A chain of convenience shops wants to bring hot food and small goods to homes a few kilometres away, faster than a van can. It needs a battery-driven six-rotor parcel drone. Gardens are small and have trees, wires, children and dogs, so the aircraft must stay in the air, well out of reach, and set the parcel down gently. Nobody at the house touches anything. The parcel must never come free in the air, even if the power to its holding gear fails. If anything that is let down gets caught, the aircraft must be able to free itself.

Shop staff load the aircraft and change its batteries. They already own chargers for 22.2 V lithium packs with XT90 plugs. Flights take place outdoors in dry weather, with some dust. The aircraft travels upright in a van.

The maker is a small machining and prototype shop. It has no carbon laminate, and the tool budget must cover the whole aircraft.

| Target | Value |
|---|---|
| Volume | 40 a year |
| Parcel, packed | up to 2.5 kg |
| Goods inside it | 150 × 190 × 90 mm |
| Height of hover at delivery | up to 20 m |
| Time to let the parcel down 20 m | 60 s at most |
| Flight time, fully loaded | 15 min |
| Hover power, fully loaded | 1,150 W at 22.2 V |
| Width over turning propellers | 1,600 mm at most |
| Height, standing | 500 mm at most |
| Take-off mass with parcel | 11 kg at most |
| Landing with the parcel aboard | 1.5 m/s, no damage |
| Parts cost per aircraft | 6,000 dollars |
| Tools, whole aircraft | 5,000 dollars |

## Design

**What the parcel asks of the rotors**

I budget 6.4 kg for the aircraft and 0.2 kg for an empty carton. With a full 2.5 kg parcel it takes off at 8.9 kg. As drawn, metal and glass laminate add nearly a kilogram: the parts come to 7.55 kg with the empty carton, leads not counted. So I size the structure for 9.9 kg.

Six 16-inch propellers sweep 0.78 m². Lifting 87 N with them takes 87^1.5 / √(2 × 1.225 × 0.78) = 590 W in theory, so 1,150 W allows an overall efficiency of 51%. Thirteen-inch propellers would need 16/13 as much, about 1,400 W, and miss the power target.

Each motor gets 192 W. At 77% efficiency and 4,700 rpm that is 0.30 N m, against 0.45 rated and 0.65 peak. The peak gives about 32 N a rotor, nearly twice the weight even at 9.9 kg. Direct drive needs no reducer, and each motor runs on two 4 × 11 × 4 bearings.

**Arms that miss the middle of the hub**

The rotors stand at a radius of 500 mm, which leaves 94 mm between neighbouring propellers. The lowering gear and the boards want the middle of the hub. A radial diagonal arm would come within 27 mm of the centreline beside the power board, whose half width is 40 mm. I turn these four arms to 67.5 degrees, and the tube stays 76 mm away from the centreline.

The arms are 22.225 × 0.9 mm tubes in split clamps bored 22.2. Landing decides their alloy. At 1.5 m/s and 9.9 kg, four leg arms of about 20 N/mm each give some 360 N a foot. Over 335 mm to the clamp, on a section modulus of 309 mm³, that is 390 MPa. 6061-T6 yields near 275 MPa; 7075-T6, at about 500 MPa, holds.

Two 2.5 mm G10 plates, 32 mm apart, close the hub. Aluminium plates of that thickness would weigh nearly half as much again.

**Letting the parcel down**

A line reaches the ground from 20 m. A plain descent brake would be lighter, but the empty line would trail all the way home, so I use a motor winch.

The line is 1.5 mm polyethylene braid. At the full spool it pulls with 25 N × 20.75 mm = 0.52 N m, and the gearmotor is rated at 1.1. Its power-off brake holds 0.06 × 27 = 1.6 N m. The 60 mm spool takes 40 turns a layer, in six layers.

A fixed eye below the spool would draw the line in at up to 22 degrees, and the turns would heap up in the middle. A self-reversing screw therefore carries a guide. Gears of 18 and 72 teeth and a lead of 6 mm move it 1.5 mm a spool turn, one line width. The screw and its pawl are bought, because the screw's returns need a four-axis mill.

Twelve turns always stay on the core and hold the load by friction. The line's end is only tucked in, so with the brake freed a snagged line runs off. Freeing the brake takes current. If the winch rail fails, one of the flight feeds gives it, but only on the pilot's command, as a parcel may be hanging on the line.

**A hook that opens when the parcel rests**

The load hangs behind the lip of a jaw and keeps it shut. When the carton stands, the hook sinks 4 mm, more than the 3.2 mm lip, and a light spring swings the jaw in. Four steel pins weight the hook.

In flight a sprung solenoid pin enters the stem's neck, so the winch carries nothing. A keeper's rim stands over the jaw's tail.

**Bay, carton and legs**

The carton hangs in an open, tapered bay with a flared mouth. A closed box would need doors and a drive for them. Docked, the carton stays 91 mm above the ground.

Each leg is a pair of 2.66 mm 7075 trusses. An M4 bolt through both trusses and the tube stops the leg from turning.

**What forty a year and the tool money allow**

Moulds for pods, lids and leg clamps would soon use up the tool money. These parts, the hook and the winch housing are sintered in PA12, which needs no tools but wants openings for the powder to fall out. The leg clamps and the fittings on the arms are built with their bores upright, so that these come out round.

The cover and bay are vacuum-formed ABS, with one tool each and tapered walls. A doubler stiffens the bay's roof, where the sheet is thinnest.

Hub plates are routed. Trusses, motor plates, liners, pads and the carton are laser-cut. The hub's clamps are milled from flat bar. Cheeks are laser blanks with all bearing seats machined in one set-up. Round posts, shaft, stem, dock and acetal spool are turned, and the gears are hobbed.

**Power and leads**

Two 8 Ah packs with XT90 plugs hold 355 Wh. The hover draws 52 A at 8.9 kg and 61 A at 9.9 kg. Each rotor has a 30 A fuse on the power board and a 40 A controller in its pod, where a cooling plate looks out through the lid.

Power and signal leads run inside the arms, through rubber bushes. The line runs through the middle of the hub, so the feed leads pass round it and are tied down on both sides. The flight electronics have two separate feeds, and either is enough.

A broken stop or kill lead would leave the rotors running, so both are monitored. A resistor across the stop switch keeps a small current in its lead, and a pair of leads beside the winch feed reports it. Test pulses, too short to shut the throttles, run down the kill lead. If either sign is missing, the flight controller stops the rotors on the ground and only raises an alarm in flight. The ground counts from switching on to the pilot's take-off command, and again once the pilot confirms the landing.

**Assembly and service**

The lower plate takes the dock, posts, boards and lower clamps. The finished arms drop in, each keyed by a screw, and the upper clamps and plate close the hub. The winch is built on the bench and goes in from above on four screws. Legs, bay, batteries, cover and propellers follow. Four M4 screws free the bay. The cover's four screws run in steel inserts, as they come out at every battery change.

**Check against the brief**

- Volume, 40 a year: met; no process here needs a larger batch.
- Parcel, 2.5 kg: met by the rotors and the winch, which has about twice the torque needed; the carton's board hanger is to be tested.
- Goods: met; 165 × 215 mm inside at the roof, about 100 mm clear height.
- Hot food, dust and the van: not shown. How fast the food cools, whether its steam softens the card hanger, what dust does to the pods and winch, and how the aircraft is lashed down are to be worked out and tested.
- Delivery height: met; 24.6 m of line pays out.
- Lowering: met; 20 m takes about 175 turns, or 46 s at 230 rpm. That leaves 14 s to slow down from 0.36 m/s near the ground; how slow is gentle enough is to be tested.
- Hover power: missed; 1,150 W holds at 8.9 kg, but the 9.9 kg of the parts as drawn need about 1,350 W. Larger propellers, and motors with more torque, would have to go on longer arms within the 194 mm of width left. Nineteen-inch propellers at a radius of 555 mm would take some 1,140 W at 9.9 kg, which leaves less than 0.1 kg for all that they add. So the aircraft must also become lighter; where, and with which motors, is still to be worked out.
- Flight time: missed; 15 minutes use 81% of the packs at 8.9 kg, but 95% at 9.9 kg, which leaves no sound reserve. It needs the same changes as the hover power.
- Width: met, 1,406 of 1,600 mm.
- Standing height: met, 436 of 500 mm.
- Take-off mass: met, about 9.9 kg by the parts as drawn, against a budget of 8.9 kg; the leads drawn, under 20 m, add less than 0.4 kg of the 1.1 kg left.
- Landing: missed by the hook's jaw. Four feet at 360 N stop 9.9 kg at some 15 g, so the parcel pulls on the jaw with about 360 N. That puts some 70 MPa on its 6 × 6.8 mm back, and sintered PA12 breaks near 48. The jaw must be thicker or of metal, and the card hanger worked out for the same pull. The rest is to be tested; I expect the hub plates and the leg arms to reach their limit at about 2 m/s.
- Parts cost and tools: not costed; sintered nylon, formed ABS, stock tube and the bought screw serve them, but both sums must be drawn up before release.
- Parcel never free in the air: met while docked and on a power failure, as the pin and the brake hold without current; missed if the parcel comes to rest on a branch on its way down, because the hook then opens there. The jaw needs a lock that holds without current and opens only on the ground; its drive, and how it tells the ground from a tree's crown, are still to be worked out.
- Getting free of a snag: to be tested; the line runs off the spool once the brake is freed, which needs current. If the winch rail fails, a second feed frees it on the pilot's command.

Some weak spots remain. The bay's mouth stands 140 mm above the ground and the carton is 146 mm high, so staff load the aircraft on trestles. A carton wound back more than about 12 degrees askew stops under the lip and flies home there. Only the jaw lock will hold it against a jolt, and the winch must set it down before landing. The stop switch's contacts aren't monitored, and a bad one leaves the power on; it needs a second contact in parallel, and a check of both. Battery changes cost four screws; whether these and the trestles suit the staff is to be asked. Fifteen minutes at 30 km/h is only 7.5 km in all, or 3.4 km each way after some 90 s of winching; the chain must say whether that is far and fast enough.

The model that follows has neither the jaw lock nor the lighter build with larger propellers and stronger motors. Both hold up its release, as do the weak jaw and the stop switch.

design.py (build123d, millimetres) builds the pieces and their assembly, and ends with product, the parts list, where each made piece names the folder of its shop programs. Part 1 of 3:

FILE: design.py
"""Six-rotor parcel drone with a belly bay and a level-wind winch."""
import math

from build123d import *


# ---- Airframe. Heights count from the plane of the arms; an arm's own x runs outward from its motor axis.
hover_height = 854
rotor_radius = 500
arm_headings = (0, 67.5, 112.5, 180, 247.5, 292.5)
side_arms, leg_arms = (0, 3), (1, 2, 4, 5)
tube_d, tube_wall, tube_length, tube_end = 22.225, 0.9, 400, -27
tube_peg_d, tube_peg_x, cross_hole = 3.2, -42, 4.1
seat_d = 22.2  # bore of the split clamps, drawn shut
hub_d, hub_gap, plate_t = 340, 32, 2.5
upper_d, upper_flat, plug_notch, plug_notch_y = 332, 128.5, 92, 106
floor_z, ceiling_z = -hub_gap / 2, hub_gap / 2
under_z, deck_z = floor_z - plate_t, ceiling_z + plate_t
m3_clear, m4_clear, pilot_d = 3.4, 4.5, 2.3
post_thread, rod_thread, cheek_thread, dock_thread = (7, 9), (9, 11), (8, 10), (6.5, 8)  # depths of blind M3 holes: tapped, drilled
clamp_w, clamp_t, clamp_slit, clamp_span = 38, 8, 1, 30
clamp_h = (hub_gap - clamp_slit) / 2
deck_span, clamp_head_d, clamp_head_seat = 17, 6, 7.5
clamp_inner_x, clamp_side_x, clamp_leg_x = -415, -344, -356
bush_bore, bush_flange, bush_l = 18, 1, 5  # rubber bush in the inner mouth of each tube
lower_window = ((160, 27), (113, 27), (138, 82))
upper_window, tray_window = ((152, 28), (116, 28), (134, 68)), ((-147, 40), (-121, 40), (-134, 68))  # the left ones leave a seat for the dampers
hand_window, hand_window_x, middle_window = (32, 46), 47, (44, 46)  # under each battery; fingers reach the arms' plugs through the outer two
floor_window, floor_window_x = (36, 66), 38
rim_posts = [(x, y) for x in (-79, 79) for y in (-111, 111)]
light_y, light_l, light_w = -143, 53, 9
light_screws = ((-22, -9), (22, -9))
light_t, light_case = 6, (59, 26)
switch_y, switch_hole = 146, 7.2

# ---- Motor pods. A row is height, nose centre, nose radius, tail, tail half width, corner.
pod_rows = ((-0.4, 0, 21.5, -96, 16.5, 5), (-11, -0.5, 21, -96, 16.5, 5), (-31, -15, 14.5, -95, 14.5, 5))
pod_lid_row = (-33, -16.5, 13, -93.5, 13, 4)
pod_wall, pod_split, pod_deck_z, pod_tail_z = 1.6, 0.4, 4.5, -9
sleeve_start, sleeve_end, sleeve_r = -60, -23, 13.3
pod_screws = [(x, y) for x in (-53, -31) for y in (-14.6, 14.6)]
pod_boss_d, pod_boss_z, pod_pilot = 7.6, 7.5, 9.2
rib_y, rib_t, rib_h, rib_rows = 13.2, 2.8, 7, (-26.5, -18, 2)  # under the motor's deck: root, knee and tip
lid_screws = ((-89.5, 0), (-6, 0))
sink_x, sink_l, sink_w, vent_x = -50, 34, 13, -16.5
esc_x, esc_l, esc_w, esc_h = -53, 58, 22, 9
phase_z, phase_pitch = -10, 3
motor_plate_t, motor_pcd = 1.52, 25
motor_d, motor_h, seat_z, prop_span = 42, 26, 33, 12
motor_z = pod_deck_z + motor_plate_t
prop_hub_d, prop_hub_h, prop_washer_t, prop_pitch = 24, 7, 1.52, 137
blade_rows = ((8, 15, 5), (30, 23, 4.6), (58, 37, 3.8), (90, 40, 3.2), (130, 34, 2.6), (170, 24, 1.9), (194, 14, 1.4), (203, 5, 1))  # radius, chord, thickness
prop_angles = (125, 145, 140, 165, 50, 105)
ranger_x, ranger_z, ranger_ear, lens_span, lens_d = -31.5, -46, 14, 24, 23

# ---- Legs
truss_t, web = 2.66, 5
leg_half_gap, leg_lean = 13, 1.7
leg_in, leg_out, leg_bolt_z, knee_z = -146, -109, 15, -76
leg_x = (leg_in + leg_out) / 2
ankle_in, ankle_out, ankle_z = -27, -15, -310
brace_top_z, brace_low_z, strut_z = -120, -165, -249
foot_x, foot_z, foot_d, foot_w, foot_lean, foot_recess, toe_r = -17, -319, 22, 18, 24.5, 1.2, 8
spacer_d = 6.35

# ---- Cover: one quarter of its corner points
cover_points = ((0, -178, -14), (58, -170, -14), (112, -140, -14), (66, -152, 18), (126, -127, 20), (160, -72, 14), (174, 0, 14), (63, -103, 76), (128, -91, 77), (150, 0, 84))
crown_point = (95, -32, 106)
cover_wall, cover_edge_r, cover_hole, block_d, block_seat_z = 1.3, 4, 6.4, 14, 11
skirt_z, skirt_half, cover_side_z, notch_half, notch_flat, notch_z = cover_points[0][2], 110, 14, 31, 4, -6
post_x, post_y, post_w, cover_screw_z = 99, 124, 9.525, -3
insert_d, insert_l = 5, 9  # steel threads for the cover's screws, which come out at each change of batteries

# ---- Bay. A row is height, width, length, corner. The mouth is lower than a carton is high, so the aircraft is loaded on trestles.
bay_rows = ((-32, 202, 244, 9), (-181, 216, 260, 6), (-190, 257, 304, 9))
bay_wall, bay_edge_r, liner_t, liner_margin = 1.6, 6, 2, 6.5
doubler_t, doubler_w, doubler_margin = 1.5, 38, 7
bay_ceiling = bay_rows[0][0] - bay_wall
throat_r, lip_h, lip_draft = 2, 2.5, 15
flute_pitch, flute_w, flute_depth, liner_seam = 17, 0.6, 0.3, 24
bay_slot, bay_slot_y = (96, 60), -16  # opening for the dock, its keeper and its solenoid
steady_x, steady_t, steady_l, steady_h = 76, 15, 50, 61  # foam pads, which the docked carton squeezes by 3
bay_posts = [(x, y) for x in (-70, 70) for y in (-95, 95)]
bay_post_d, bay_post_l, washer_t = 9.525, under_z - bay_rows[0][0], 0.8

# ---- Fittings on the arms
saddle_l, saddle_flange, saddle_r, saddle_boss_d, saddle_boss_z = 32, 4.4, 13.1, 6.6, 8.8
saddle_screws = [(x, y) for x in (-10, 10) for y in (-16.5, 16.5)]
camera_x, transmitter_x, antenna_x = -302, -272, -238
camera_w, camera_pivot_z, camera_ear = 25, -27, 3.5
ribbon_rows = ((198, 8, -51), (197, 10, -60), (190, 16, -71), (175, 24, -76), (158, 34, -60), (144, 43, -32), (136, 45, -8), (134, 45, 14))
ribbon_w, ribbon_t, ribbon_end = 15, 0.5, 8
antenna_y, antenna_z, antenna_tab = 26, 12, 3

# ---- Winch: the spool lies along x over the middle of the hub
spool_z, gear_module, pinion_teeth, wheel_teeth, backlash = 61, 0.7, 18, 72, 0.06
level_z = spool_z - gear_module * (pinion_teeth + wheel_teeth) / 2
core_d, flange_d, spool_w, flange_t, wound_d, line_d, line_length = 25, 48, 60, 3, 43, 1.5, 25750
line_kept = 1135  # never paid out: twelve turns on the core, whose friction holds the load, and the run to the docked stem
tuck_d, tuck_r = 1.6, 14  # the line's end is tucked in here without a knot, so that a snagged line runs off
guard_gap, guard_wall, guard_mouth, guard_lug = 0.5, 1.1, (-22.5, 8), 3.8
shaft_d, spool_bore, journal_d, flat_depth, flat_l, spool_pin_d = 7.938, 8, 6, 0.5, 5, 2.5
cheek_x, cheek_t, cheek_w, cheek_low, cheek_top = 35.5, 6.35, 54, 20, 86
cheek_windows, cheek_window_d = ((-14, 44), (14, 44)), 13
spool_bearing, level_bearing = (6, 13, 5), (4, 9, 4)  # 686 and 684
slip, seat_grip, shoulder_x = 0.02, 0.006, cheek_x - 0.1
pin_grip = 0.01  # the holes of the spool's and the pawl's m6 pins are reamed so much under size
rod_d, rod_seat_d, rod_seat = 5, 5.1, 2
rod_l = 2 * (cheek_x + rod_seat)
rods = ((-21, 80), (21, 80), (13, level_z))
rod_seats = (*rods, (-rods[2][0], level_z))
mount_x, mount_t, gearmotor_d, gearmotor_l, gearmotor_pcd = 58, 3.04, 32, 88, 26
mount_spacer_l = mount_x - cheek_x - cheek_t
coupling_x, coupling_l, coupling_d, coupling_screws, coupling_screw_d = 42.5, 15, 14, (3.8, 11.2), 4
gear_x, wheel_w, pinion_w, shaft_tail, shaft_nose, gear_screw_x = -44.5, 5, 6, -56.5, 49.5, -53.5
pinion_hub_d, wheel_hub_d, wheel_holes, wheel_hole_d, wheel_hole_r = 10.6, 14, 6, 10, 15
level_tip, level_body, level_collar = cheek_x + 6, cheek_x - 2, 5.5
level_d, level_lead, level_crossings, groove_w, groove_root = 11, 6, 19, 1.2, 8.4
level_straight = (level_crossings - 1) * level_lead / 2  # from the first crossing to the last; each return adds lead / pi, for a stroke of 57.8
pawl_d, pawl_l, pawl_gap, pawl_turn = 9.5, 6, 0.1, 11.5
blade_t, blade_tip, blade_flat, blade_low, blade_horn = 0.9, 0.1, 5, 4.35, 2.2  # the last two count from the screw's axis
slider_w, slider_low, slider_top, slider_half, slider_bore, pawl_bore, pawl_pin_d = 12, -14.8, 6.9, 7, 11.112, 9.55, 2
pawl_z = -level_d / 2 - pawl_gap - pawl_l
pawl_pin_z = pawl_z - pawl_pin_d / 2
eye_y, eye_d, eye_z, eye_l = -13, 5, 2, 5
tub_start, tub_end, tub_low, tub_top, tub_wall = -59.5, 70, 11, 87, 1.6
tub_half = cheek_w / 2 + 0.2 + tub_wall
tub_ears = [(x, y) for x in (tub_start - 5, tub_end + 6) for y in (-23, 23)]
tub_lugs = [(x, y) for x in (-45, 52) for y in (-30.5, 30.5)]
tub_ear_t, tub_lid_t = 4, 1.6

# ---- Dock and hook
dock_d, dock_top, dock_low, dock_spigot, dock_bore, dock_pcd = 26, -12, -40, 14, 10.4, 20
pin_z, pin_d, pin_stroke, solenoid_seat, solenoid_face, solenoid_nose = -26.5, 4, 5, 11, 13.5, 5.5
stem_d, stem_flange_d, stem_flange_t, buffer_t, swivel_d, swivel_l, knot_z = 10, 24, 2, 2, 5, 5.6, 9
neck_d, line_hole, knot_d, clip_groove = 6, 2, 4, (4, 0.8)  # the groove takes a DIN 6799 clip
hook_d, hook_top, hook_shoulder, hook_low, fork_w, fork_mouth = 34, -0.3, -11, -40, 4.2, 5.8
weight_d, weight_l, weight_grid = 8, 20, (16.6, 15.6)
jaw_z, jaw_w, jaw_play, jaw_pin_d, jaw_pin_l, jaw_open = -12.5, 6, 0.6, 3, 20, 36
jaw_seat, jaw_lip, jaw_tail, set_down = -16, 3.2, 26, 4  # from the jaw's pivot; set down, the hook sinks further than the lip is high
hook_seat, hook_roof = jaw_z + jaw_seat, 0.05 - swivel_l
lug_y, lug_r, lug_t, anchor_z, anchor_d = 9.5, 2.25, 1.6, -35, 2
lug_z = hook_roof - lug_r
spring_wire, spring_d, spring_coils, spring_free = 0.3, 3.5, 32, 15
spring_l = lug_z - lug_r - anchor_z - anchor_d / 2
paid_out = 615
docked_z = dock_low - buffer_t - stem_flange_t
keeper_bore, keeper_d, keeper_wall, keeper_rim, keeper_low = 36, 56, 1.6, 2.5, docked_z + jaw_z + 0.4
keeper_screws = ((13, 16.5), (-13, -16.5))
sensor_d, sensor_l, sensor_y, sensor_z = 4, 22, -13.2, docked_z + 0.5
sensor_boss_d, sensor_recess, ramp_h = 8, 0.4, 7

# ---- Carton
carton_top, carton_base, carton_h, carton_turn = (168, 218), (192, 246), 146, 28
card_t, card_r, card_k = 1.5, 1.5, 0.5
skirt_l, wing_l, carton_gap, tongue_w, tongue_h, thumb_notch = 90, 68, 44, 140, 20, (20, 3)
hanger_t, hanger_l, hanger_end, hanger_crown = 3, 132, 7, 36
hanger_eye, hanger_seat, hanger_bridge = (10, 11), 20.5, 7
hanger_necks, hanger_toe = (-66, 53), 12

# ---- Batteries, boards and avionics
battery_l, battery_w, battery_h, battery_y, pad_t = 142, 63, 49, 68, 2
strap_x, strap_w, strap_t = 45, 20, 1.2
board_t, standoff_l = 1.6, 8
board_z = floor_z + standoff_l
power_size, power_y = (80, 84), 84
power_holes = [(x, y) for x in (-35, 35) for y in (-37, 37)]
xt30_x, xt30_ys, xt30_pitch = 31, (-25, -10, 5), 5
xt90_x, xt90_y, xt90_pitch, xt90_hole = 20, 31, 10.9, 6.2
cutoff_size, cutoff_y = (92, 76), -80
cutoff_holes = [(x, y) for x in (-21, 21) for y in (-31, 31)]
power_sockets, socket_h = {"feed A": (-19, -37), "feed B": (-4, -37), "winch feed": (19, -37), "stop signal": (4, -37), "stop": (0, 37)}, 6
cutoff_sockets = {"controller": (0, -34.5), "winch": (-4.5, -27.5), "video": (12, -27.5), "light": (35, -33), "solenoid": (-2, 33), "sensor": (11, 33),
                  "feed A": (-40, 33), "feed B": (-30.5, 33), "stop signal": (30.5, 33), "winch feed": (40, 33)}
arm_socket_x, arm_socket_ys, ranger_socket_y = 41, (7, 15, 23), -3
power_lead, signal_lead, battery_lead, small_lead, core_lead, dock_lead, bend_factor = 2.8, 1.6, 5.5, 2, 1.3, 2.6, 3.25
dock_leads, lead_hole, grommet_bore = ((0, -35), (11, -35)), 5, 3.2
tie_w, tie_t, tie_span, tie_head = 2.5, 1, 5, (4.5, 4.5, 3.5)  # two ties keep the feed leads away from the running line
tie_x = floor_window_x + floor_window[0] / 2 + tie_span / 2
tray_x, tray_size, tray_t, damper_h = -112, (56, 86), 2.5, 10
damper_spots = [(x, y) for x in (-20, 20) for y in (-30, 30)]
tray_z = deck_z + damper_h

on_base = (Align.CENTER, Align.CENTER, Align.MIN)
from_top = (Align.CENTER, Align.CENTER, Align.MAX)


def sin(angle):
    return math.sin(math.radians(angle))


def cos(angle):
    return math.cos(math.radians(angle))


def tan(angle):
    return math.tan(math.radians(angle))


def quarters(points):
    """The points and their images in all four quarters, one list a quarter."""
    return [[(sx * p[0], sy * p[1], *p[2:]) for p in points] for sx in (1, -1) for sy in (1, -1)]


def outline(points, corner=0, plane=Plane.XY):
    """A polygon, with rounded corners if a radius is given."""
    area = sum(a[0] * b[1] - a[1] * b[0] for a, b in zip(points, [*points[1:], points[0]]))
    with BuildSketch(plane) as sketch:
        Polygon(*(points if area > 0 else points[::-1]), align=None)
        if corner:
            fillet(sketch.vertices(), corner)
    return sketch.sketch


def half_section(*points):
    """Radius and height of a piece that is turned about Z."""
    return outline(points, plane=Plane.XZ)


def hexagon(flats, z):
    with BuildSketch(Plane.XY.offset(z)) as sketch:
        RegularPolygon(flats / 2, 6, major_radius=False)
    return sketch.sketch


def panel(width, length, corner, z=0):
    with BuildSketch(Plane.XY.offset(z)) as sketch:
        RectangleRounded(width, length, corner)
    return sketch.sketch


def tapped(d, pitch, depth, drilled):
    """A blind tapped hole, from z = 0 downward."""
    core = (d - pitch) / 2
    return Solid.revolve(half_section((0, 0), (d / 2, 0), (d / 2, -depth), (core, -depth), (core, -drilled), (0, -drilled - 0.6 * core)).face(), 360, Axis.Z)


arms = [Pos(rotor_radius * cos(60 * k), rotor_radius * sin(60 * k)) * Rot(0, 0, heading) for k, heading in enumerate(arm_headings)]
clamps = [arm * Pos(x, 0) for k, arm in enumerate(arms) for x in (clamp_inner_x, clamp_side_x if k in side_arms else clamp_leg_x)]
clamp_holes, deck_holes = ([tuple((clamp * Pos(0, y)).position)[:2] for clamp in clamps for y in (-span / 2, span / 2)] for span in (clamp_span, deck_span))
key_holes = [tuple(clamp.position)[:2] for clamp in clamps[::2]]
posts = [(x, y) for y in (-post_y, post_y) for x in (-post_x, post_x)]
board_holes = [(x, y + power_y) for x, y in power_holes] + [(x, y + cutoff_y) for x, y in cutoff_holes]
dock_holes = [(dock_pcd / 2 * cos(a), dock_pcd / 2 * sin(a)) for a in (90, 210, 330)]
light_holes = [(x, y + light_y) for x, y in light_screws]
tie_holes = [(side * (tie_x + tie_span / 2 + tie_t), 0) for side in (-1, 1)]
damper_holes = [(tray_x + x, y) for x, y in damper_spots]
motor_holes = [(motor_pcd / 2 * cos(a), motor_pcd / 2 * sin(a)) for a in (45, 135, 225, 315)]
prop_holes = [(-prop_span / 2, 0), (prop_span / 2, 0)]
gearmotor_holes = [(gearmotor_pcd / 2 * cos(a), gearmotor_pcd / 2 * sin(a)) for a in (45, 135, 225, 315)]
strap_spots = [(x, y) for y in (-battery_y, battery_y) for x in (-strap_x, strap_x)]


# ---------------------------------------------------------------- Hub
def make_lower_plate():
    with BuildPart() as plate:
        with BuildSketch():
            Circle(hub_d / 2)
            for window in quarters(lower_window):
                add(outline(window, 3), mode=Mode.SUBTRACT)
            with Locations((0, light_y)):
                SlotOverall(light_l, light_w, mode=Mode.SUBTRACT)
            with Locations((-floor_window_x, 0), (floor_window_x, 0)):  # lightening windows over the bay
                RectangleRounded(*floor_window, 8, mode=Mode.SUBTRACT)
            with Locations((0, power_y), (0, cutoff_y)):
                RectangleRounded(54, 44, 8, mode=Mode.SUBTRACT)
            with Locations(*clamp_holes, *key_holes, *posts, *board_holes, *dock_holes, *tub_ears, *rim_posts, *keeper_screws, *light_holes, *tie_holes):
                Circle(m3_clear / 2, mode=Mode.SUBTRACT)
            with Locations(*bay_posts):
                Circle(m4_clear / 2, mode=Mode.SUBTRACT)
            with Locations((0, switch_y)):
                Circle(switch_hole / 2, mode=Mode.SUBTRACT)
            with Locations(*dock_leads):
                Circle(lead_hole / 2, mode=Mode.SUBTRACT)
            Circle(dock_spigot / 2 + 0.1, mode=Mode.SUBTRACT)
        extrude(amount=plate_t)
    return plate.part


def battery_windows():
    with BuildSketch() as windows:
        RectangleRounded(*middle_window, 8)
        with GridLocations(2 * hand_window_x, 0, 2, 1):
            RectangleRounded(*hand_window, 6)
    return windows.sketch


def make_upper_plate():
    with BuildPart() as plate:
        with BuildSketch():
            Circle(upper_d / 2)
            Rectangle(upper_d + 2, 2 * upper_flat, mode=Mode.INTERSECT)
            for window in (*quarters(upper_window)[:2], *quarters(tray_window)[:2]):
                add(outline(window, 3), mode=Mode.SUBTRACT)
            with Locations(((tub_start + tub_end) / 2, 0)):
                RectangleRounded(tub_end - tub_start + 0.6, 2 * tub_half + 0.6, 2, mode=Mode.SUBTRACT)
            with Locations((0, cutoff_y - 33)):  # the leads of the cut-off board
                RectangleRounded(56, 19, 4, mode=Mode.SUBTRACT)
            with Locations((0, plug_notch_y)):  # room for fingers on the battery plugs
                RectangleRounded(plug_notch, 40, 6, align=(Align.CENTER, Align.MIN), mode=Mode.SUBTRACT)
            with Locations((0, battery_y), (0, -battery_y)):
                add(battery_windows(), mode=Mode.SUBTRACT)
            with Locations(*strap_spots), GridLocations(0, battery_w + strap_t + 0.8, 1, 2):
                SlotOverall(strap_w + 5, 4, mode=Mode.SUBTRACT)
            with Locations(*deck_holes, *posts, *tub_ears, *rim_posts, *damper_holes, *clamp_holes):  # the last let a key through to the clamp screws
                Circle(m3_clear / 2, mode=Mode.SUBTRACT)
        extrude(amount=plate_t)
    return plate.part


def clamp_face():
    """Half of a split clamp, seen along the tube; z = 0 lies on the hub plate."""
    with BuildSketch(Plane.YZ) as face:
        Rectangle(clamp_w, clamp_h, align=(Align.CENTER, Align.MIN))
        with Locations((0, hub_gap / 2)):
            Circle(seat_d / 2, mode=Mode.SUBTRACT)
    return face.sketch


def make_lower_clamp():
    with BuildPart() as clamp:
        extrude(clamp_face(), clamp_t / 2, both=True)
        with GridLocations(0, clamp_span, 1, 2):
            Hole(3 / 2)
        Hole(3 / 2)  # for the screw that keys the tube
    return clamp.part


def make_upper_clamp():
    with BuildPart() as clamp:
        extrude(clamp_face(), clamp_t / 2, both=True)
        with GridLocations(0, clamp_span, 1, 2):
            Hole(m3_clear / 2)
            Cylinder(clamp_head_d / 2, clamp_head_seat, align=on_base, mode=Mode.SUBTRACT)
        with GridLocations(0, deck_span, 1, 2):
            Hole(3 / 2)
    return clamp.part


def make_arm():
    with BuildPart() as arm:
        with Locations((tube_end - tube_length / 2, 0, 0)):
            Cylinder(tube_d / 2, tube_length, rotation=(0, 90, 0))
            Cylinder(tube_d / 2 - tube_wall, tube_length, rotation=(0, 90, 0), mode=Mode.SUBTRACT)
        with Locations((clamp_inner_x, 0, 0), (tube_peg_x, 0, 0)):  # they clock the motor upright
            Cylinder(tube_peg_d / 2, tube_d, align=from_top, mode=Mode.SUBTRACT)
    return arm.part


def make_leg_arm():
    """Cross-drilled for the bolt that keeps its leg from turning."""
    with BuildPart() as arm:
        add(make_arm())
        with Locations((leg_x, 0, 0)):
            Cylinder(cross_hole / 2, tube_d + 1, rotation=(90, 0, 0), mode=Mode.SUBTRACT)
    return arm.part


def make_cover_post():
    with BuildPart() as post:
        Box(post_w, post_w, hub_gap)
        with Locations(Pos(0, 0, ceiling_z), Pos(0, 0, floor_z) * Rot(180, 0, 0)):
            add(tapped(3, 0.5, *post_thread), mode=Mode.SUBTRACT)
        with Locations((0, 0, cover_screw_z)):
            Cylinder(insert_d / 2, post_w, rotation=(90, 0, 0), mode=Mode.SUBTRACT)
    return post.part


def sleeve(d, bore, length):
    with BuildPart() as piece:
        Cylinder(d / 2, length, align=on_base)
        chamfer(piece.edges().filter_by(GeomType.CIRCLE), 0.3)
        Hole(bore / 2)
    return piece.part


def make_winch_post():
    with BuildPart() as post:
        Cylinder(spacer_d / 2, hub_gap)
        chamfer(post.edges().filter_by(GeomType.CIRCLE), 0.3)
        with Locations(Pos(0, 0, ceiling_z), Pos(0, 0, floor_z) * Rot(180, 0, 0)):
            add(tapped(3, 0.5, *post_thread), mode=Mode.SUBTRACT)
    return post.part


def make_bay_post():
    return sleeve(bay_post_d, 4, bay_post_l)


def make_tray():
    with BuildPart() as tray:
        extrude(panel(*tray_size, 6), tray_t)
        with Locations(*damper_spots):
            Hole(m3_clear / 2)
    return tray.part


def make_battery_pad():
    with BuildPart() as pad:
        extrude(panel(battery_l - 6, battery_w - 4, 5), pad_t)
        extrude(battery_windows(), pad_t, mode=Mode.SUBTRACT)
    return pad.part


def bare_board(size, holes):
    with BuildPart() as board:
        extrude(panel(*size, 3), board_t)
        with Locations(*holes):
            Hole(3.2 / 2)
    return board.part


def make_power_board():
    with BuildPart() as board:
        add(bare_board(power_size, power_holes))
        with Locations((-xt90_x, xt90_y), (xt90_x, xt90_y)), GridLocations(xt90_pitch, 0, 2, 1):
            Hole(xt90_hole / 2)
        with Locations(*[(x, y) for x in (-xt30_x, xt30_x) for y in xt30_ys]), GridLocations(0, xt30_pitch, 1, 2):
            Hole(1.9 / 2)
    return board.part


def make_cutoff_board():
    return bare_board(cutoff_size, cutoff_holes)


# ---------------------------------------------------------------- Cover and bay
def cover_hull():
    with BuildPart() as hull:
        ConvexPolyhedron(sorted({p for quarter in quarters([*cover_points, crown_point]) for p in quarter}), align=None)
    return [Plane(facet) for facet in hull.faces() if facet.normal_at().Z > 0]


def cover_form(inset):
    """The faceted dome, so far under the cover's outside, with rounded edges."""
    with BuildPart() as dome:
        with Locations((0, 0, skirt_z - 12)):
            Box(2 * hub_d, 2 * hub_d, hub_d, align=on_base)
        for facet in cover_hull():
            split(bisect_by=facet.offset(-cover_edge_r), keep=Keep.BOTTOM)
        offset(amount=cover_edge_r - inset)
    return dome.part


def make_cover():
    with BuildPart() as cover:
        add(cover_form(0))
        add(cover_form(cover_wall), mode=Mode.SUBTRACT)
        split(bisect_by=Plane.XY.offset(skirt_z))
        with Locations((skirt_half + 50, 0, cover_side_z), (-skirt_half - 50, 0, cover_side_z)):  # the sides end over the arms
            Box(100, 2 * hub_d, 40, align=from_top, mode=Mode.SUBTRACT)
        extrude(outline([(-notch_half, skirt_z), (notch_half, skirt_z), (notch_flat, notch_z), (-notch_flat, notch_z)], plane=Plane.XZ), hub_d, both=True, mode=Mode.SUBTRACT)
        with Locations(Plane.XZ), Locations((-post_x, cover_screw_z), (post_x, cover_screw_z)):
            Hole(cover_hole / 2)
    return cover.part


def block_seat():
    """The inside of the facet that a cover block is glued to, and how far it lies from the post."""
    foot = Vector(post_x, post_y + post_w / 2, cover_screw_z)
    reach = lambda facet: ((facet.origin - foot).dot(facet.z_dir) - cover_wall) / facet.z_dir.Y
    facet = min((f for f in cover_hull() if f.z_dir.Y > 0.1), key=reach)
    return facet.z_dir, reach(facet)


def make_cover_block():
    """Stands on its post along z; its slanted end is glued to the cover."""
    normal, reach = block_seat()
    with BuildPart() as block:
        Cylinder(block_d / 2, 2 * reach, align=on_base)
        split(bisect_by=Plane((0, 0, reach), z_dir=(math.hypot(normal.X, normal.Z), 0, normal.Y)), keep=Keep.BOTTOM)
        with Locations((0, 0, block_seat_z)):
            Cylinder(cover_hole / 2, reach, align=on_base, mode=Mode.SUBTRACT)
        Hole(m3_clear / 2)
    return block.part


def block_place(x, y):
    normal, _ = block_seat()
    return Location(Plane((x, math.copysign(post_y + post_w / 2, y), cover_screw_z), (math.copysign(normal.X, x), 0, normal.Z), (0, y, 0)))


def bay_form(inset):
    """The tapered box with its flared mouth, so far under the bay's outside."""
    (roof_z, *roof), (throat_z, *throat), (mouth_z, *mouth) = bay_rows
    ring = lambda size, z, inset=inset: panel(size[0] - 2 * inset, size[1] - 2 * inset, size[2] - inset, z - inset)
    lip = lambda rise: ring([size - rise * tan(lip_draft) * share for size, share in zip(mouth, (2, 2, 1))], mouth_z + rise, 0.8 * inset)
    with BuildPart() as form:
        loft([ring(roof, roof_z), ring(throat, throat_z + bay_wall), lip(lip_h), lip(-20)], ruled=True)
        fillet(form.faces().sort_by(Axis.Z)[-1].edges(), bay_edge_r - inset)
        fillet(form.edges().filter_by_position(Axis.Z, throat_z - 0.1, throat_z + bay_wall + 0.1), throat_r + inset)
    return form.part


def make_bay():
    with BuildPart() as bay:
        add(bay_form(0))
        add(bay_form(bay_wall), mode=Mode.SUBTRACT)
        split(bisect_by=Plane.XY.offset(bay_rows[-1][0]))
        with BuildSketch(Plane.XY.offset(bay_rows[0][0])):
            with Locations(*bay_posts):
                Circle(m4_clear / 2)
            with Locations((0, bay_slot_y)):
                SlotOverall(*bay_slot, rotation=90)
        extrude(amount=-2 * bay_wall, mode=Mode.SUBTRACT)
    return bay.part


def make_doubler():
    """A frame glued under the bay's roof, where forming leaves it thinnest; the four screws bear on it."""
    width, length = (size - 2 * doubler_margin for size in bay_rows[0][1:3])
    with BuildPart() as doubler:
        with BuildSketch():
            RectangleRounded(width, length, 4)
            RectangleRounded(width - 2 * doubler_w, length - 2 * doubler_w, 12, mode=Mode.SUBTRACT)
            with Locations(*bay_posts):
                Circle(m4_clear / 2, mode=Mode.SUBTRACT)
        extrude(amount=doubler_t)
    return doubler.part


liner_h = bay_ceiling - bay_rows[1][0]


def flutes(top):
    """The upright lines on a liner, and the seam across its foot: from and to."""
    half, count = top / 2 - bay_rows[0][3] - 3, int((top / 2 - 15) // flute_pitch)
    return [*(((k * flute_pitch, throat_r + 4), (k * flute_pitch, liner_h - bay_edge_r - 3)) for k in range(-count, count + 1)), ((-half, liner_seam), (half, liner_seam))]


def liner(top, bottom):
    with BuildPart() as sheet:
        half_top, half_bottom = top / 2 - bay_rows[0][3], bottom / 2 - liner_margin
        extrude(outline([(-half_bottom, throat_r + 1), (half_bottom, throat_r + 1), (half_top, liner_h - bay_edge_r), (-half_top, liner_h - bay_edge_r)], 1), liner_t)
        with BuildSketch(Plane.XY.offset(liner_t)):
            for (x0, y0), (x1, y1) in flutes(top):
                with Locations(((x0 + x1) / 2, (y0 + y1) / 2)):
                    Rectangle(x1 - x0 + flute_w, y1 - y0 + flute_w)
        extrude(amount=-flute_depth, mode=Mode.SUBTRACT)
    return sheet.part


def make_end_liner():
    return liner(bay_rows[0][1], bay_rows[1][1])


def make_side_liner():
    return liner(bay_rows[0][2], bay_rows[1][2])


def make_steady():
    """Glued under the roof; two of them keep the docked carton from rocking."""
    with BuildPart() as pad:
        extrude(panel(steady_h, steady_l, 1), steady_t)
    return pad.part


def liner_place(size, turn):
    """On the inner face of a bay wall; size is 1 for the side walls and 2 for the end walls."""
    lean = math.degrees(math.atan((bay_rows[1][size] - bay_rows[0][size]) / 2 / liner_h))
    return Rot(0, 0, turn) * Pos(0, bay_rows[1][size] / 2 - bay_wall, bay_rows[1][0]) * Rot(90 + lean, 0, 0)


# ---------------------------------------------------------------- Motor pods
def pod_outline(z, centre, nose, tail, half, corner, inset=0):
    nose, tail, half, corner = nose - inset, tail + inset, half - inset, corner - inset / 2
    with BuildSketch(Plane.XY.offset(z)) as sketch:
        with BuildLine():
            ThreePointArc((centre, -nose), (centre + nose, 0), (centre, nose))
            Line((centre, nose), (tail + corner, half))
            RadiusArc((tail + corner, half), (tail, half - corner), -corner)
            Line((tail, half - corner), (tail, corner - half))
            RadiusArc((tail, corner - half), (tail + corner, -half), -corner)
            Line((tail + corner, -half), (centre, -nose))
        make_face()
    return sketch.sketch


def along_tube(radius, start, end):
    return Solid.make_cylinder(radius, end - start, Plane.YZ.offset(start))


def make_pod():
    """The hull under the tube: it holds the speed controller, and is the lower half of the tube clamp."""
    tail, bottom = pod_rows[0][3], pod_rows[-1][0]
    with BuildPart() as room:
        loft([pod_outline(*row, pod_wall) for row in pod_rows], ruled=True)
        add(along_tube(tube_d / 2 + pod_wall, tail, tube_end + 2), mode=Mode.SUBTRACT)
        with Locations((sleeve_start + pod_wall, 0, pod_tail_z - pod_wall)):
            Box(50, 50, 20, align=(Align.MAX, Align.CENTER, Align.MIN), mode=Mode.SUBTRACT)
        with Locations(*pod_screws):
            Box(pod_boss_d, pod_boss_d + 4, pod_pilot + 1.8, align=from_top, mode=Mode.SUBTRACT)
        for (x, y), way in zip(lid_screws, (-1, 1)):
            with Locations((x + 4 * way, y, bottom + 7)):
                Box(14, 6, 8, align=from_top, mode=Mode.SUBTRACT)
    with BuildPart() as pod:
        loft([pod_outline(*row) for row in pod_rows], ruled=True)
        add(room.part, mode=Mode.SUBTRACT)
        with Locations((sleeve_start, 0, pod_tail_z)):
            Box(50, 50, 20, align=(Align.MAX, Align.CENTER, Align.MIN), mode=Mode.SUBTRACT)
        add(along_tube(seat_d / 2, tail - 1, tube_end), mode=Mode.SUBTRACT)
        add(along_tube(tube_d / 2 - tube_wall, tube_end - 1, tube_end + 3), mode=Mode.SUBTRACT)
        with Locations((tube_peg_x, 0, -tube_d / 2 - 0.5)):
            Cone(1.45, 1.3, 2.2, align=on_base)
        with Locations((0, 0, -pod_split)), Locations(*pod_screws):
            Hole(pilot_d / 2, pod_pilot)
        with Locations((0, 0, bottom)), Locations(*lid_screws):
            Cylinder(1.7 / 2, 5.8, align=on_base, mode=Mode.SUBTRACT)
        with BuildSketch(Plane.XZ.offset(-15)):  # way in for the motor's leads
            with Locations((0, phase_z)):
                SlotOverall(3 * phase_pitch + 3, 5)
        extrude(amount=-10, mode=Mode.SUBTRACT)
    return pod.part


def make_pod_saddle():
    """The motor's deck, and the upper half of the tube clamp."""
    nose = pod_rows[0][2]
    with BuildPart() as saddle:
        extrude(pod_outline(pod_split, 0, nose, sleeve_start, 18.6, 3), pod_deck_z - pod_split)
        with BuildSketch(Plane.YZ.offset(sleeve_start)):
            Circle(sleeve_r)
            split(bisect_by=Plane.XZ.offset(-pod_split), keep=Keep.BOTTOM)
        extrude(amount=sleeve_end - sleeve_start)
        with Locations((0, 0, pod_split)), Locations(*pod_screws):
            Cylinder(pod_boss_d / 2 - 0.3, pod_boss_z - pod_split, align=on_base)
            Hole(m3_clear / 2)
        with BuildSketch(Plane.XY.offset(pod_split)):  # lip that centres it in the hull's nose
            Circle(nose - pod_wall - 0.4)
            Circle(nose - pod_wall - 1.9, mode=Mode.SUBTRACT)
            split(bisect_by=Plane.YZ.offset(5))
        extrude(amount=-2.5)
        root, knee, tip = rib_rows
        for side in (-1, 1):
            extrude(outline([(root, pod_split), (root, pod_split - rib_h), (knee, pod_split - rib_h), (tip, pod_split)], plane=Plane.XZ.offset(side * (rib_y + rib_t / 2))), rib_t / 2, both=True)
        add(along_tube(seat_d / 2, sleeve_start - 1, tube_end), mode=Mode.SUBTRACT)
        with Locations(*motor_holes):
            Hole(m3_clear / 2)
        Hole(5)
    return saddle.part


def make_pod_lid():
    bottom = pod_rows[-1][0]
    with BuildPart() as lid:
        loft([pod_outline(*pod_lid_row), pod_outline(*pod_rows[-1])], ruled=True)
        with Locations(((lid_screws[0][0] + lid_screws[1][0]) / 2 - 4, 0, bottom)), GridLocations(0, esc_w + 2, 1, 2):
            Box(50, 1.2, 1.5, align=on_base)
        with Locations((sink_x, 0, bottom)):
            Box(sink_l + 0.6, sink_w + 0.6, 6, mode=Mode.SUBTRACT)
        with Locations((vent_x, 0, bottom)), GridLocations(5, 0, 3, 1):  # cooling slots
            Box(1.6, 12, 6, mode=Mode.SUBTRACT)
        with Locations(*lid_screws):
            Hole(2.4 / 2)
    return lid.part


def make_ranger_lid():
    """The lid of the two side pods, with a bridge under it for the rangefinder."""
    under = pod_lid_row[0]
    with BuildPart() as lid:
        add(make_pod_lid())
        with Locations((ranger_x, 0, ranger_z)):
            add(Solid.extrude(panel(46, 2 * ranger_ear + 8, 4).face(), (0, 0, 6)))
            with GridLocations(0, 22, 1, 2):
                Box(38, 3, under - ranger_z + 0.5, align=on_base)
            with GridLocations(0, 2 * ranger_ear, 1, 2):
                Cylinder(1.7 / 2, 5, align=on_base, mode=Mode.SUBTRACT)
            Cylinder(4, 6, align=on_base, mode=Mode.SUBTRACT)
        with Locations((vent_x, 0, under)):
            Cylinder(lead_hole / 2, 6, mode=Mode.SUBTRACT)
    return lid.part


def make_motor_plate():
    with BuildPart() as plate:
        Cylinder(motor_d / 2, motor_plate_t, align=on_base)
        with Locations(*motor_holes):
            Hole(m3_clear / 2)
        Hole(5)
    return plate.part


def make_prop_washer():
    with BuildPart() as washer:
        Cylinder(10.5, prop_washer_t, align=on_base)
        with Locations(*prop_holes):
            Hole(3.2 / 2)
    return washer.part


# ---------------------------------------------------------------- Legs
def chord(top, foot, z):
    """The point at height z on a chord that runs from the knee to the ankle."""
    return (top + (foot - top) * (z - knee_z) / (ankle_z - knee_z), z)


leg_bolts = [(x, z) for x in (leg_in, leg_out) for z in (-leg_bolt_z, leg_bolt_z)]
brace_spot = chord(leg_out, ankle_out, brace_low_z)
strut_spot = chord(leg_x, (ankle_in + ankle_out) / 2, strut_z)


def leg_gap(z):
    return 2 * (leg_half_gap + z * tan(leg_lean))


brace_spacer_l, strut_spacer_l = (round(leg_gap(z) - 0.1, 1) for z in (brace_low_z, strut_z))


def make_truss():
    low_in, top_in, low_out, top_out = leg_bolts
    head = (leg_x, 0)
    knee_in, knee_out, ankles = (leg_in, knee_z), (leg_out, knee_z), [(ankle_in, ankle_z), (ankle_out, ankle_z)]
    brace_top, strut_in, strut_out = chord(leg_in, ankle_in, brace_top_z), chord(leg_in, ankle_in, strut_z), chord(leg_out, ankle_out, strut_z)
    cells = ([top_in, head, top_out], [top_in, low_in, head], [low_in, low_out, head], [top_out, head, low_out],
             [low_in, knee_out, low_out], [low_in, knee_in, knee_out], [knee_in, brace_top, brace_spot, knee_out],
             [brace_top, strut_in, strut_out, brace_spot], [strut_in, *ankles, strut_out])
    with BuildSketch() as windows:
        for cell in cells:
            add(offset(outline(cell), -web / 2, kind=Kind.INTERSECTION, mode=Mode.PRIVATE))
        fillet(windows.vertices(), 1.2)
    with BuildPart() as truss:
        with BuildSketch():
            add(offset(outline([top_in, knee_in, *ankles, knee_out, top_out]), web / 2, mode=Mode.PRIVATE))
            add(windows.sketch, mode=Mode.SUBTRACT)
            with Locations(*leg_bolts, brace_spot, strut_spot):
                Circle(4.5)
            with Locations((foot_x, foot_z)):
                Circle(toe_r)
            with Locations(head):
                Circle(5.5)
                Circle((cross_hole + 0.1) / 2, mode=Mode.SUBTRACT)
            with Locations(*leg_bolts, brace_spot, strut_spot, (foot_x, foot_z)):
                Circle(m3_clear / 2, mode=Mode.SUBTRACT)
        extrude(amount=truss_t)
    return truss.part


def make_leg_clamp():
    """One of two like halves; its outer face leans with the truss. The cross bolt takes the leg's twist from the trusses straight into the tube."""
    high, long = leg_bolt_z + 4.5, leg_out - leg_in + 9
    with BuildPart() as clamp:
        extrude(outline([(pod_split, -high), (leg_gap(-high) / 2, -high), (leg_gap(high) / 2, high), (pod_split, high)], plane=Plane.YZ), long / 2, both=True)
        fillet(clamp.edges().filter_by(Axis.Y), 4)
        with Locations((0, 0, leg_bolt_z + 3), (0, 0, -leg_bolt_z - 3)):
            Box(long - 18, 40, 9, mode=Mode.SUBTRACT)
        add(along_tube(seat_d / 2, -long, long), mode=Mode.SUBTRACT)
        with Locations(Plane.XZ):
            Hole(m4_clear / 2)
        with Locations(Plane.XZ), GridLocations(leg_out - leg_in, 2 * leg_bolt_z, 2, 2):
            Hole(m3_clear / 2)
    return clamp.part


def make_brace_spacer():
    return sleeve(spacer_d, 3, brace_spacer_l)


def make_strut_spacer():
    return sleeve(spacer_d, 3, strut_spacer_l)


def truss_place(side):
    return Pos(0, side * leg_half_gap, 0) * Rot(-side * leg_lean, 0, 0) * Pos(0, truss_t * (side > 0), 0) * Rot(90, 0, 0)


def make_foot():
    inner, outer = leg_gap(foot_z - toe_r) / 2 - 0.05, leg_gap(foot_z + 14) / 2 + truss_t + 0.05
    with BuildPart() as foot:
        with BuildSketch(Plane.XZ):
            with Locations((-1.5 * sin(foot_lean), 1.5 * cos(foot_lean))):
                SlotCenterToCenter(3, foot_d, rotation=90 + foot_lean)
        extrude(amount=foot_w / 2, both=True)
        fillet(foot.edges().filter_by(Axis.Y, reverse=True), 5)
        for side in (-1, 1):  # a slot for the end of each truss, which stands on its floor
            with BuildSketch(Plane.XZ.offset(side * inner)):
                with Locations((-10.6 * sin(foot_lean), 10.6 * cos(foot_lean))):
                    SlotCenterToCenter(20, 2 * toe_r + 1.4, rotation=90 + foot_lean)
            extrude(amount=side * (outer - inner), mode=Mode.SUBTRACT)
        with Locations(Pos(0, foot_w / 2, 0) * Rot(-90, 0, 0)):
            Cylinder(3, foot_recess, align=from_top, mode=Mode.SUBTRACT)
            Cylinder(3.1 / 2, 4, align=from_top, mode=Mode.SUBTRACT)
            Cylinder(pilot_d / 2, foot_w, align=from_top, mode=Mode.SUBTRACT)
    return foot.part


# ---------------------------------------------------------------- Fittings on the arms
def clamp_half():
    with BuildPart() as saddle:
        extrude(panel(saddle_l, 41, 3, pod_split), saddle_flange - pod_split)
        extrude(outline([(-12.6, 1), (12.6, 1), (12.6, 7), (7, saddle_r), (-7, saddle_r), (-12.6, 7)], plane=Plane.YZ), saddle_l / 2, both=True)
        add(along_tube(seat_d / 2, -saddle_l, saddle_l), mode=Mode.SUBTRACT)
    return saddle.part


def make_saddle():
    """The upper half of a four-screw clamp."""
    with BuildPart() as saddle:
        add(clamp_half())
        with Locations((0, 0, saddle_flange)), Locations(*saddle_screws):
            Cylinder(saddle_boss_d / 2, saddle_boss_z - saddle_flange, align=on_base)
            Hole(pilot_d / 2)
    return saddle.part


def make_saddle_cap():
    with BuildPart() as cap:
        with Locations(Rot(180, 0, 0)):
            add(clamp_half())
        with Locations(*saddle_screws):
            Hole(m3_clear / 2)
    return cap.part


def make_camera_cradle():
    with BuildPart() as cradle:
        add(make_saddle_cap())
        with Locations((0, 0, -saddle_r + 1)):
            Box(saddle_l, 14, 3, align=from_top)
        for start in (camera_w / 2, -camera_w / 2 - camera_ear):
            with BuildSketch(Plane.YZ.offset(start)):
                with Locations((0, camera_pivot_z)):
                    Circle(7)
                    Rectangle(14, -camera_pivot_z - saddle_r, align=(Align.CENTER, Align.MIN))
                    Circle(m3_clear / 2, mode=Mode.SUBTRACT)
            extrude(amount=camera_ear)
    return cradle.part


def make_antenna_bracket():
    with BuildPart() as bracket:
        add(make_saddle())
        with BuildSketch(Plane.XY.offset(antenna_z)):
            with Locations((0, antenna_y / 2 + 2)):
                SlotCenterToCenter(antenna_y - 4, 12, rotation=90)
        extrude(amount=antenna_tab)
        extrude(outline([(12, 3), (20, 3), (20, antenna_z + 1), (6, antenna_z + 1)], plane=Plane.YZ), 4, both=True)
        with Locations((0, antenna_y)):
            Hole(6.4 / 2)
    return bracket.part


# ---------------------------------------------------------------- Winch
def cheek_blank():
    with BuildSketch() as blank:
        with Locations((0, (cheek_low + cheek_top) / 2)):
            RectangleRounded(cheek_w, cheek_top - cheek_low, 4)
        with Locations(*cheek_windows):
            Circle(cheek_window_d / 2, mode=Mode.SUBTRACT)
    return blank.sketch


def make_cheek():
    """A bearing plate, z = 0 on its inner face; the same piece serves at both ends."""
    with BuildPart() as cheek:
        extrude(cheek_blank(), cheek_t)
        for z, (_, outside, width) in ((spool_z, spool_bearing), (level_z, level_bearing)):
            with Locations((0, z)):
                Cylinder((outside - seat_grip) / 2, width, align=on_base, mode=Mode.SUBTRACT)
                Cone(outside / 2 + 0.3, outside / 2 - 0.1, 0.4, align=on_base, mode=Mode.SUBTRACT)
                Hole(outside / 2 - 1)
        with Locations(*rod_seats):
            Cylinder(rod_seat_d / 2, rod_seat, align=on_base, mode=Mode.SUBTRACT)
            Hole(m3_clear / 2)
        for side in (-1, 1):
            with Locations(Pos(side * cheek_w / 2, spool_z, cheek_t / 2) * Rot(0, side * 90, 0)):
                add(tapped(3, 0.5, *cheek_thread), mode=Mode.SUBTRACT)
    return cheek.part


def make_motor_mount():
    with BuildPart() as mount:
        with BuildSketch():
            add(outline([(-26, 86), (-26, 56), (6, 21), (19, 21), (26, 56), (26, 86)], 4))
            with Locations(*rods):
                Circle(m3_clear / 2, mode=Mode.SUBTRACT)
            with Locations((0, spool_z)):
                Circle(16.2 / 2, mode=Mode.SUBTRACT)
                with Locations(*gearmotor_holes):
                    Circle(m3_clear / 2, mode=Mode.SUBTRACT)
        extrude(amount=mount_t)
    return mount.part


def make_rod():
    """Ties the cheeks; the lowest one also guides the slider."""
    r, end = rod_d / 2, rod_l / 2
    with BuildPart() as rod:
        revolve(half_section((0, -end), (r - 0.3, -end), (r, 0.3 - end), (r, end - 0.3), (r - 0.3, end), (0, end)), Axis.Z)
        with Locations(Pos(0, 0, end), Pos(0, 0, -end) * Rot(180, 0, 0)):
            add(tapped(3, 0.5, *rod_thread), mode=Mode.SUBTRACT)
    return rod.part


def make_mount_spacer():
    return sleeve(spacer_d, 3.2, mount_spacer_l)


def shaft_flat(d, at):
    """What a set screw's flat takes off a shaft, on its -y side."""
    return Pos(0, -d / 2, at) * Solid.make_box(d, 2 * flat_depth, flat_l, Plane((-d / 2, -flat_depth, -flat_l / 2)))


def journal(bearing, shoulder, end):
    """One end of a shaft, from its tip inward: a sliding seat, on which retaining compound holds the bearing, and the shoulder for its inner ring."""
    way, seat = math.copysign(1, end), (bearing[0] - slip) / 2
    return [(seat - 0.4, end), (seat, end - 0.4 * way), (seat, shoulder_x * way), (shoulder / 2, shoulder_x * way)]


spool_shaft_outline = (*journal(spool_bearing, shaft_d, shaft_nose), *journal(spool_bearing, shaft_d, shaft_tail)[::-1])


def make_spool_shaft():
    with BuildPart() as shaft:
        revolve(half_section((0, shaft_nose), *spool_shaft_outline, (0, shaft_tail)), Axis.Z)
        for at in (gear_screw_x, coupling_x + coupling_screws[0]):
            add(shaft_flat(journal_d, at), mode=Mode.SUBTRACT)
        Cylinder((spool_pin_d - pin_grip) / 2, shaft_d + 1, rotation=(90, 0, 0), mode=Mode.SUBTRACT)
    return shaft.part


def make_spool():
    end = spool_w / 2 + flange_t
    with BuildPart() as spool:
        Cylinder(flange_d / 2, 2 * end)
        chamfer(spool.edges().filter_by(GeomType.CIRCLE), 0.5)
        revolve(half_section((core_d / 2, -spool_w / 2), (flange_d, -spool_w / 2), (flange_d, spool_w / 2), (core_d / 2, spool_w / 2)), Axis.Z, mode=Mode.SUBTRACT)
        Hole(spool_bore / 2)
        Cylinder(spool_pin_d / 2, core_d + 1, rotation=(90, 0, 0), mode=Mode.SUBTRACT)
        with Locations((tuck_r, 0, end)):
            Hole(tuck_d / 2, flange_t)
    return spool.part


def make_spool_guard():
    """Hangs on the two upper rods, too close round the flanges for a slack turn to get over them; it is open where the line leaves."""
    inner = flange_d / 2 + guard_gap
    lugs = [(y, z - spool_z) for y, z in rods[:2]]
    with BuildPart() as guard:
        with BuildSketch(Plane.YZ):
            Circle(inner + guard_wall)
            with Locations(*lugs):
                Circle(guard_lug)
                Circle(rod_d / 2 + 0.15, mode=Mode.SUBTRACT)
            Circle(inner, mode=Mode.SUBTRACT)
            with Locations((guard_mouth[0], 0)):
                Rectangle(guard_mouth[1] - guard_mouth[0], flange_d, align=(Align.MIN, Align.MAX), mode=Mode.SUBTRACT)
        extrude(amount=cheek_x - 0.3, both=True)
    return guard.part


def make_coupling():
    with BuildPart() as coupling:
        add(sleeve(coupling_d, journal_d, coupling_l))
        with Locations(*[Pos(0, 0, z) * Rot(90, 0, 0) for z in coupling_screws]):
            Cylinder(coupling_screw_d / 2, coupling_d, align=on_base, mode=Mode.SUBTRACT)
    return coupling.part


def gear_face(teeth):
    """Involute teeth, 20 degrees, with one tooth on +x."""
    pitch = gear_module * teeth / 2
    base, root, tip = pitch * cos(20), pitch - 1.25 * gear_module, pitch + gear_module
    involute = lambda r: math.degrees(math.sqrt((r / base) ** 2 - 1) - math.acos(base / r))
    half = lambda r: 90 / teeth - math.degrees(backlash / 2 / pitch) + involute(pitch) - involute(max(r, base))
    polar = lambda r, a: (r * cos(a), r * sin(a))
    radii = (root, (root + tip) / 2 + 0.1, tip)
    edges = []
    for k in range(teeth):
        a, step = 360 * k / teeth, 360 / teeth
        rise, fall = [polar(r, a - half(r)) for r in radii], [polar(r, a + half(r)) for r in radii[::-1]]
        edges += [Edge.make_three_point_arc(*rise), Edge.make_line(rise[-1], fall[0]), Edge.make_three_point_arc(*fall), Edge.make_line(fall[-1], polar(root, a + step - half(root)))]
    return Face(Wire(edges))


def gear(teeth, width, hub_d, bore):
    """Teeth from z = 0 to the width, then the hub with its set screw on -y."""
    with BuildPart() as piece:
        extrude(gear_face(teeth), width)
        Cylinder(hub_d / 2, gear_x - shaft_tail, align=on_base)
        Hole(bore / 2)
        with Locations(Pos(0, 0, gear_x - gear_screw_x) * Rot(90, 0, 0)):
            Cylinder(3 / 2, hub_d, align=on_base, mode=Mode.SUBTRACT)
    return piece.part


def make_pinion():
    return gear(pinion_teeth, pinion_w, pinion_hub_d, journal_d)


def make_wheel():
    with BuildPart() as wheel:
        add(gear(wheel_teeth, wheel_w, wheel_hub_d, level_bearing[0]))
        with PolarLocations(wheel_hole_r, wheel_holes):
            Hole(wheel_hole_d / 2)
    return wheel.part


def slider_face():
    """Its origin lies on the screw's axis; the fork rides on the guide rod."""
    with BuildSketch(Plane.YZ) as face:
        add(outline([(eye_y - 4.5, eye_z), (eye_y - 4.5, eye_z - eye_l), (-slider_half, eye_z - eye_l), (-slider_half, slider_low), (slider_half, slider_low), (slider_half, -4.7),
                     (17, -4.7), (17, 4.7), (7.5, 4.7), (3.5, slider_top), (-4, slider_top), (-8.5, eye_z)], 1.7))
        with Locations((rods[2][0] + 3, 0)):
            SlotCenterToCenter(8, rod_d + 0.2, mode=Mode.SUBTRACT)
    return face.sketch


def make_slider():
    with BuildPart() as slider:
        extrude(slider_face(), slider_w / 2, both=True)
        Cylinder(slider_bore / 2, slider_w, rotation=(0, 90, 0), mode=Mode.SUBTRACT)
        Cylinder(pawl_bore / 2, -slider_low, align=from_top, mode=Mode.SUBTRACT)
        with Locations((0, 0, pawl_pin_z)):
            Cylinder((pawl_pin_d - pin_grip) / 2, 2 * slider_half, rotation=(90, 0, 0), mode=Mode.SUBTRACT)
        with Locations((0, eye_y)):
            Hole(eye_d / 2 + 0.05)
    return slider.part


def tub_section(x, inset, low, corner):
    return outline([(inset - tub_half, low + inset), (tub_half - inset, low + inset), (tub_half - inset, tub_top + 40), (inset - tub_half, tub_top + 40)], corner - inset, Plane.YZ.offset(x))

def make_winch_housing():
    sump_end, sump_low, middle = -cheek_x - cheek_t, level_z - tub_half, (tub_start + tub_end) / 2
    with BuildPart() as tub:
        extrude(tub_section(tub_start, 0, tub_low, 10), tub_end - tub_start)
        extrude(tub_section(tub_start, 0, sump_low, tub_half - 0.5), sump_end - tub_start)
        with Locations((0, 0, deck_z)), Locations(*tub_ears):
            Box(14, 10, tub_ear_t, align=on_base)
        with Locations((0, 0, tub_top)), Locations(*tub_lugs):
            Cylinder(3, 9, align=from_top)
        split(bisect_by=Plane.XY.offset(tub_top), keep=Keep.BOTTOM)
        extrude(tub_section(tub_start + tub_wall, tub_wall, tub_low, 10), tub_end - tub_start - 2 * tub_wall, mode=Mode.SUBTRACT)
        extrude(tub_section(tub_start + tub_wall, tub_wall, sump_low, tub_half - 0.5), sump_end - tub_start - 2 * tub_wall, mode=Mode.SUBTRACT)
        with Locations((0, 0, tub_low + 1)), GridLocations(2 * cheek_x + cheek_t - 1, 0, 2, 1):  # the cheeks stand on these
            Box(3, 34, cheek_low - tub_low - 1, align=on_base)
        with BuildSketch(Plane.YZ.offset(tub_end)):
            with Locations((0, spool_z + 20)):
                SlotCenterToCenter(40, gearmotor_d + 1, rotation=90)
        extrude(amount=-tub_wall - 0.5, mode=Mode.SUBTRACT)
        with BuildSketch(Plane.XY.offset(tub_low)):  # the line leaves here
            with Locations((0, -8.5)):
                SlotOverall(58, 10)
        extrude(amount=tub_wall + 1, mode=Mode.SUBTRACT)
        with Locations(Plane.XZ), Locations((0, spool_z)), GridLocations(2 * cheek_x + cheek_t, 0, 2, 1):
            Hole(m3_clear / 2)
        with Locations((0, 0, deck_z)), Locations(*tub_ears):
            Cylinder(m3_clear / 2, tub_ear_t, align=on_base, mode=Mode.SUBTRACT)
        with Locations((0, 0, tub_top)), Locations(*tub_lugs):
            Hole(1.7 / 2, 7)
    return tub.part


def make_winch_lid():
    with BuildPart() as lid:
        with BuildSketch():
            with Locations(((tub_start + tub_end) / 2, 0)):
                Rectangle(tub_end - tub_start, 2 * tub_half)
            with Locations(*tub_lugs):
                Circle(3.2)
                Circle(2.4 / 2, mode=Mode.SUBTRACT)
        extrude(amount=tub_lid_t)
        with BuildSketch(Plane.YZ.offset(tub_end)):  # tongue that shuts the slot over the motor
            Rectangle(gearmotor_d - 4, tub_top - spool_z - 9, align=(Align.CENTER, Align.MAX))
            with Locations((0, spool_z - tub_top)):
                Circle(gearmotor_d / 2 + 0.5, mode=Mode.SUBTRACT)
        extrude(amount=-tub_wall)
    return lid.part


# ---------------------------------------------------------------- Dock, hook and carton
dock_outside = ((dock_d / 2 - 0.5, dock_low), (dock_d / 2, dock_low + 0.5), (dock_d / 2, under_z), (dock_spigot / 2, under_z), (dock_spigot / 2, dock_top - 0.5), (dock_spigot / 2 - 0.5, dock_top))
dock_inside = ((5, dock_top), (2.8, dock_top - 1.2), (2, dock_top - 3), (2, dock_top - 4), (dock_bore / 2, dock_top - 4 - (dock_bore / 2 - 2) / tan(59)), (dock_bore / 2, -33), (10, dock_low))


def make_dock():
    """A funnel for the hook's stem, with the line's eye above it."""
    with BuildPart() as dock:
        revolve(half_section(*dock_outside, *dock_inside), Axis.Z)
        with Locations((0, 0, under_z)), Locations(*dock_holes):
            add(tapped(3, 0.5, *dock_thread), mode=Mode.SUBTRACT)
        with Locations(Pos(0, 0, pin_z) * Rot(90, 0, 0)):
            Cylinder(8 / 2, dock_d, align=on_base, mode=Mode.SUBTRACT)  # M8 x 1 for the solenoid's nose
            with Locations((0, 0, solenoid_seat)):
                Cylinder(solenoid_face / 2, 5, align=on_base, mode=Mode.SUBTRACT)
    return dock.part


def make_keeper():
    """A sleeve round the dock. Its rim stands over the jaw's tail, so that the docked hook can't open; it also holds the dock sensor."""
    inner, outer, rim = keeper_bore / 2, keeper_bore / 2 + keeper_wall, keeper_low + keeper_rim
    with BuildPart() as keeper:
        revolve(half_section((dock_d / 2 + 0.2, under_z), (outer, under_z), (outer, rim + 3), (outer + 3, rim), (keeper_d / 2, rim), (keeper_d / 2, keeper_low), (inner + 0.8, keeper_low),
                             (inner, keeper_low + 0.8), (inner, under_z - 2), (dock_d / 2 + 0.2, under_z - 2)), Axis.Z)
        with Locations((0, 0, under_z)), Locations(*keeper_screws):
            Cylinder(3.5, 13, align=from_top)
            Hole(pilot_d / 2, 12)
        with Locations((0, 0, pin_z - solenoid_face / 2 - 1)):
            Box(solenoid_face + 2, keeper_d, 20, align=(Align.CENTER, Align.MAX, Align.MIN), mode=Mode.SUBTRACT)
        with Locations(Pos(0, sensor_y - 1, sensor_z) * Rot(90, 0, 0)):
            Cylinder(sensor_boss_d / 2, 12, align=on_base)
        # A ramp leads the buffer of a leaning hook past the sensor's tip
        land, knee = sensor_y + sensor_recess, sensor_z - sensor_boss_d / 2
        extrude(outline([(land, sensor_z), (land, knee), (-inner, knee - ramp_h), (-inner, sensor_z)], plane=Plane.YZ), sensor_boss_d / 2, both=True)
        with Locations(Pos(0, land, sensor_z) * Rot(90, 0, 0)):
            Cylinder(sensor_d / 2 + 0.1, sensor_l, align=on_base, mode=Mode.SUBTRACT)
    return keeper.part


neck_low, neck_top, stem_tip = pin_z - docked_z - 2.7, pin_z - docked_z + 3.2, 27
stem_outline = ((2, stem_tip), (stem_d / 2, neck_top + 1.3), (stem_d / 2, neck_top), (neck_d / 2, neck_top), (neck_d / 2, neck_low), (stem_d / 2, neck_low), (stem_d / 2, stem_flange_t),
                (stem_flange_d / 2, stem_flange_t), (stem_flange_d / 2, 0), (swivel_d / 2, 0), (swivel_d / 2, -swivel_l), (clip_groove[0] / 2, -swivel_l), (clip_groove[0] / 2, -swivel_l - clip_groove[1]),
                (swivel_d / 2, -swivel_l - clip_groove[1]), (swivel_d / 2, -swivel_l - 2), (swivel_d / 2 - 0.3, -swivel_l - 2.3))


def make_stem():
    """Weights the line; the dock pin enters its neck, and the knot lies in its cross hole."""
    with BuildPart() as stem:
        revolve(half_section((0, stem_tip), *stem_outline, (0, stem_outline[-1][1])), Axis.Z)
        with Locations((0, 0, knot_z)):
            Cylinder(line_hole / 2, stem_tip, align=on_base, mode=Mode.SUBTRACT)
            Cylinder(knot_d / 2, stem_d + 1, rotation=(0, 90, 0), mode=Mode.SUBTRACT)
    return stem.part


def make_buffer():
    with BuildPart() as buffer:
        Cylinder(stem_flange_d / 2, buffer_t, align=on_base)
        Hole(stem_d / 2 + 0.1)
    return buffer.part


def make_hook():
    """A weighted fork that straddles the carton's hanger, and strips it off the jaw. With the jaw drawn in, it has nothing that could catch again."""
    r, fork_top = hook_d / 2, hook_seat + hanger_bridge + set_down
    stop_y = (jaw_z - hook_roof) / tan(jaw_open)
    with BuildPart() as hook:
        revolve(half_section((0, hook_top), (9, hook_top), (r, hook_shoulder), (r, hook_low + 0.5), (r - 0.5, hook_low), (0, hook_low)), Axis.Z)
        fork = [(fork_w / 2, fork_top), (fork_w / 2, hook_low + 3), (fork_mouth / 2, hook_low)]
        extrude(outline([*fork, *((-y, z) for y, z in fork[::-1])], plane=Plane.YZ), r, both=True, mode=Mode.SUBTRACT)
        # The roof of the jaw's slot is its stop both ways
        extrude(outline([(r, hook_roof), (stop_y, hook_roof), (-r, jaw_z + r * tan(jaw_open)), (-r, hook_low), (r, hook_low)], plane=Plane.YZ), (jaw_w + jaw_play) / 2, both=True, mode=Mode.SUBTRACT)
        with Locations((0, -5, hook_roof)):  # way in for the swivel's clip
            Box(10, hook_d, 1.6, align=(Align.CENTER, Align.MIN, Align.MAX), mode=Mode.SUBTRACT)
        with Locations((0, 0, hook_top)):
            Hole(swivel_d / 2 + 0.15, 8)
        with Locations(Pos(-jaw_pin_l / 2, 0, jaw_z) * Rot(0, 90, 0)):  # the jaw's pin goes to the bottom, and is bonded at the mouth
            Cylinder(jaw_pin_d / 2 + 0.05, hook_d, align=on_base, mode=Mode.SUBTRACT)
        with Locations((0, lug_y, anchor_z)):  # the spring's lower loop hangs on this bar
            Cylinder(anchor_d / 2, jaw_w + jaw_play + 1, rotation=(0, 90, 0))
        with Locations((0, 0, hook_low)), GridLocations(*weight_grid, 2, 2):
            Cylinder(weight_d / 2 + 0.1, weight_l + 0.5, align=on_base, mode=Mode.SUBTRACT)
    return hook.part
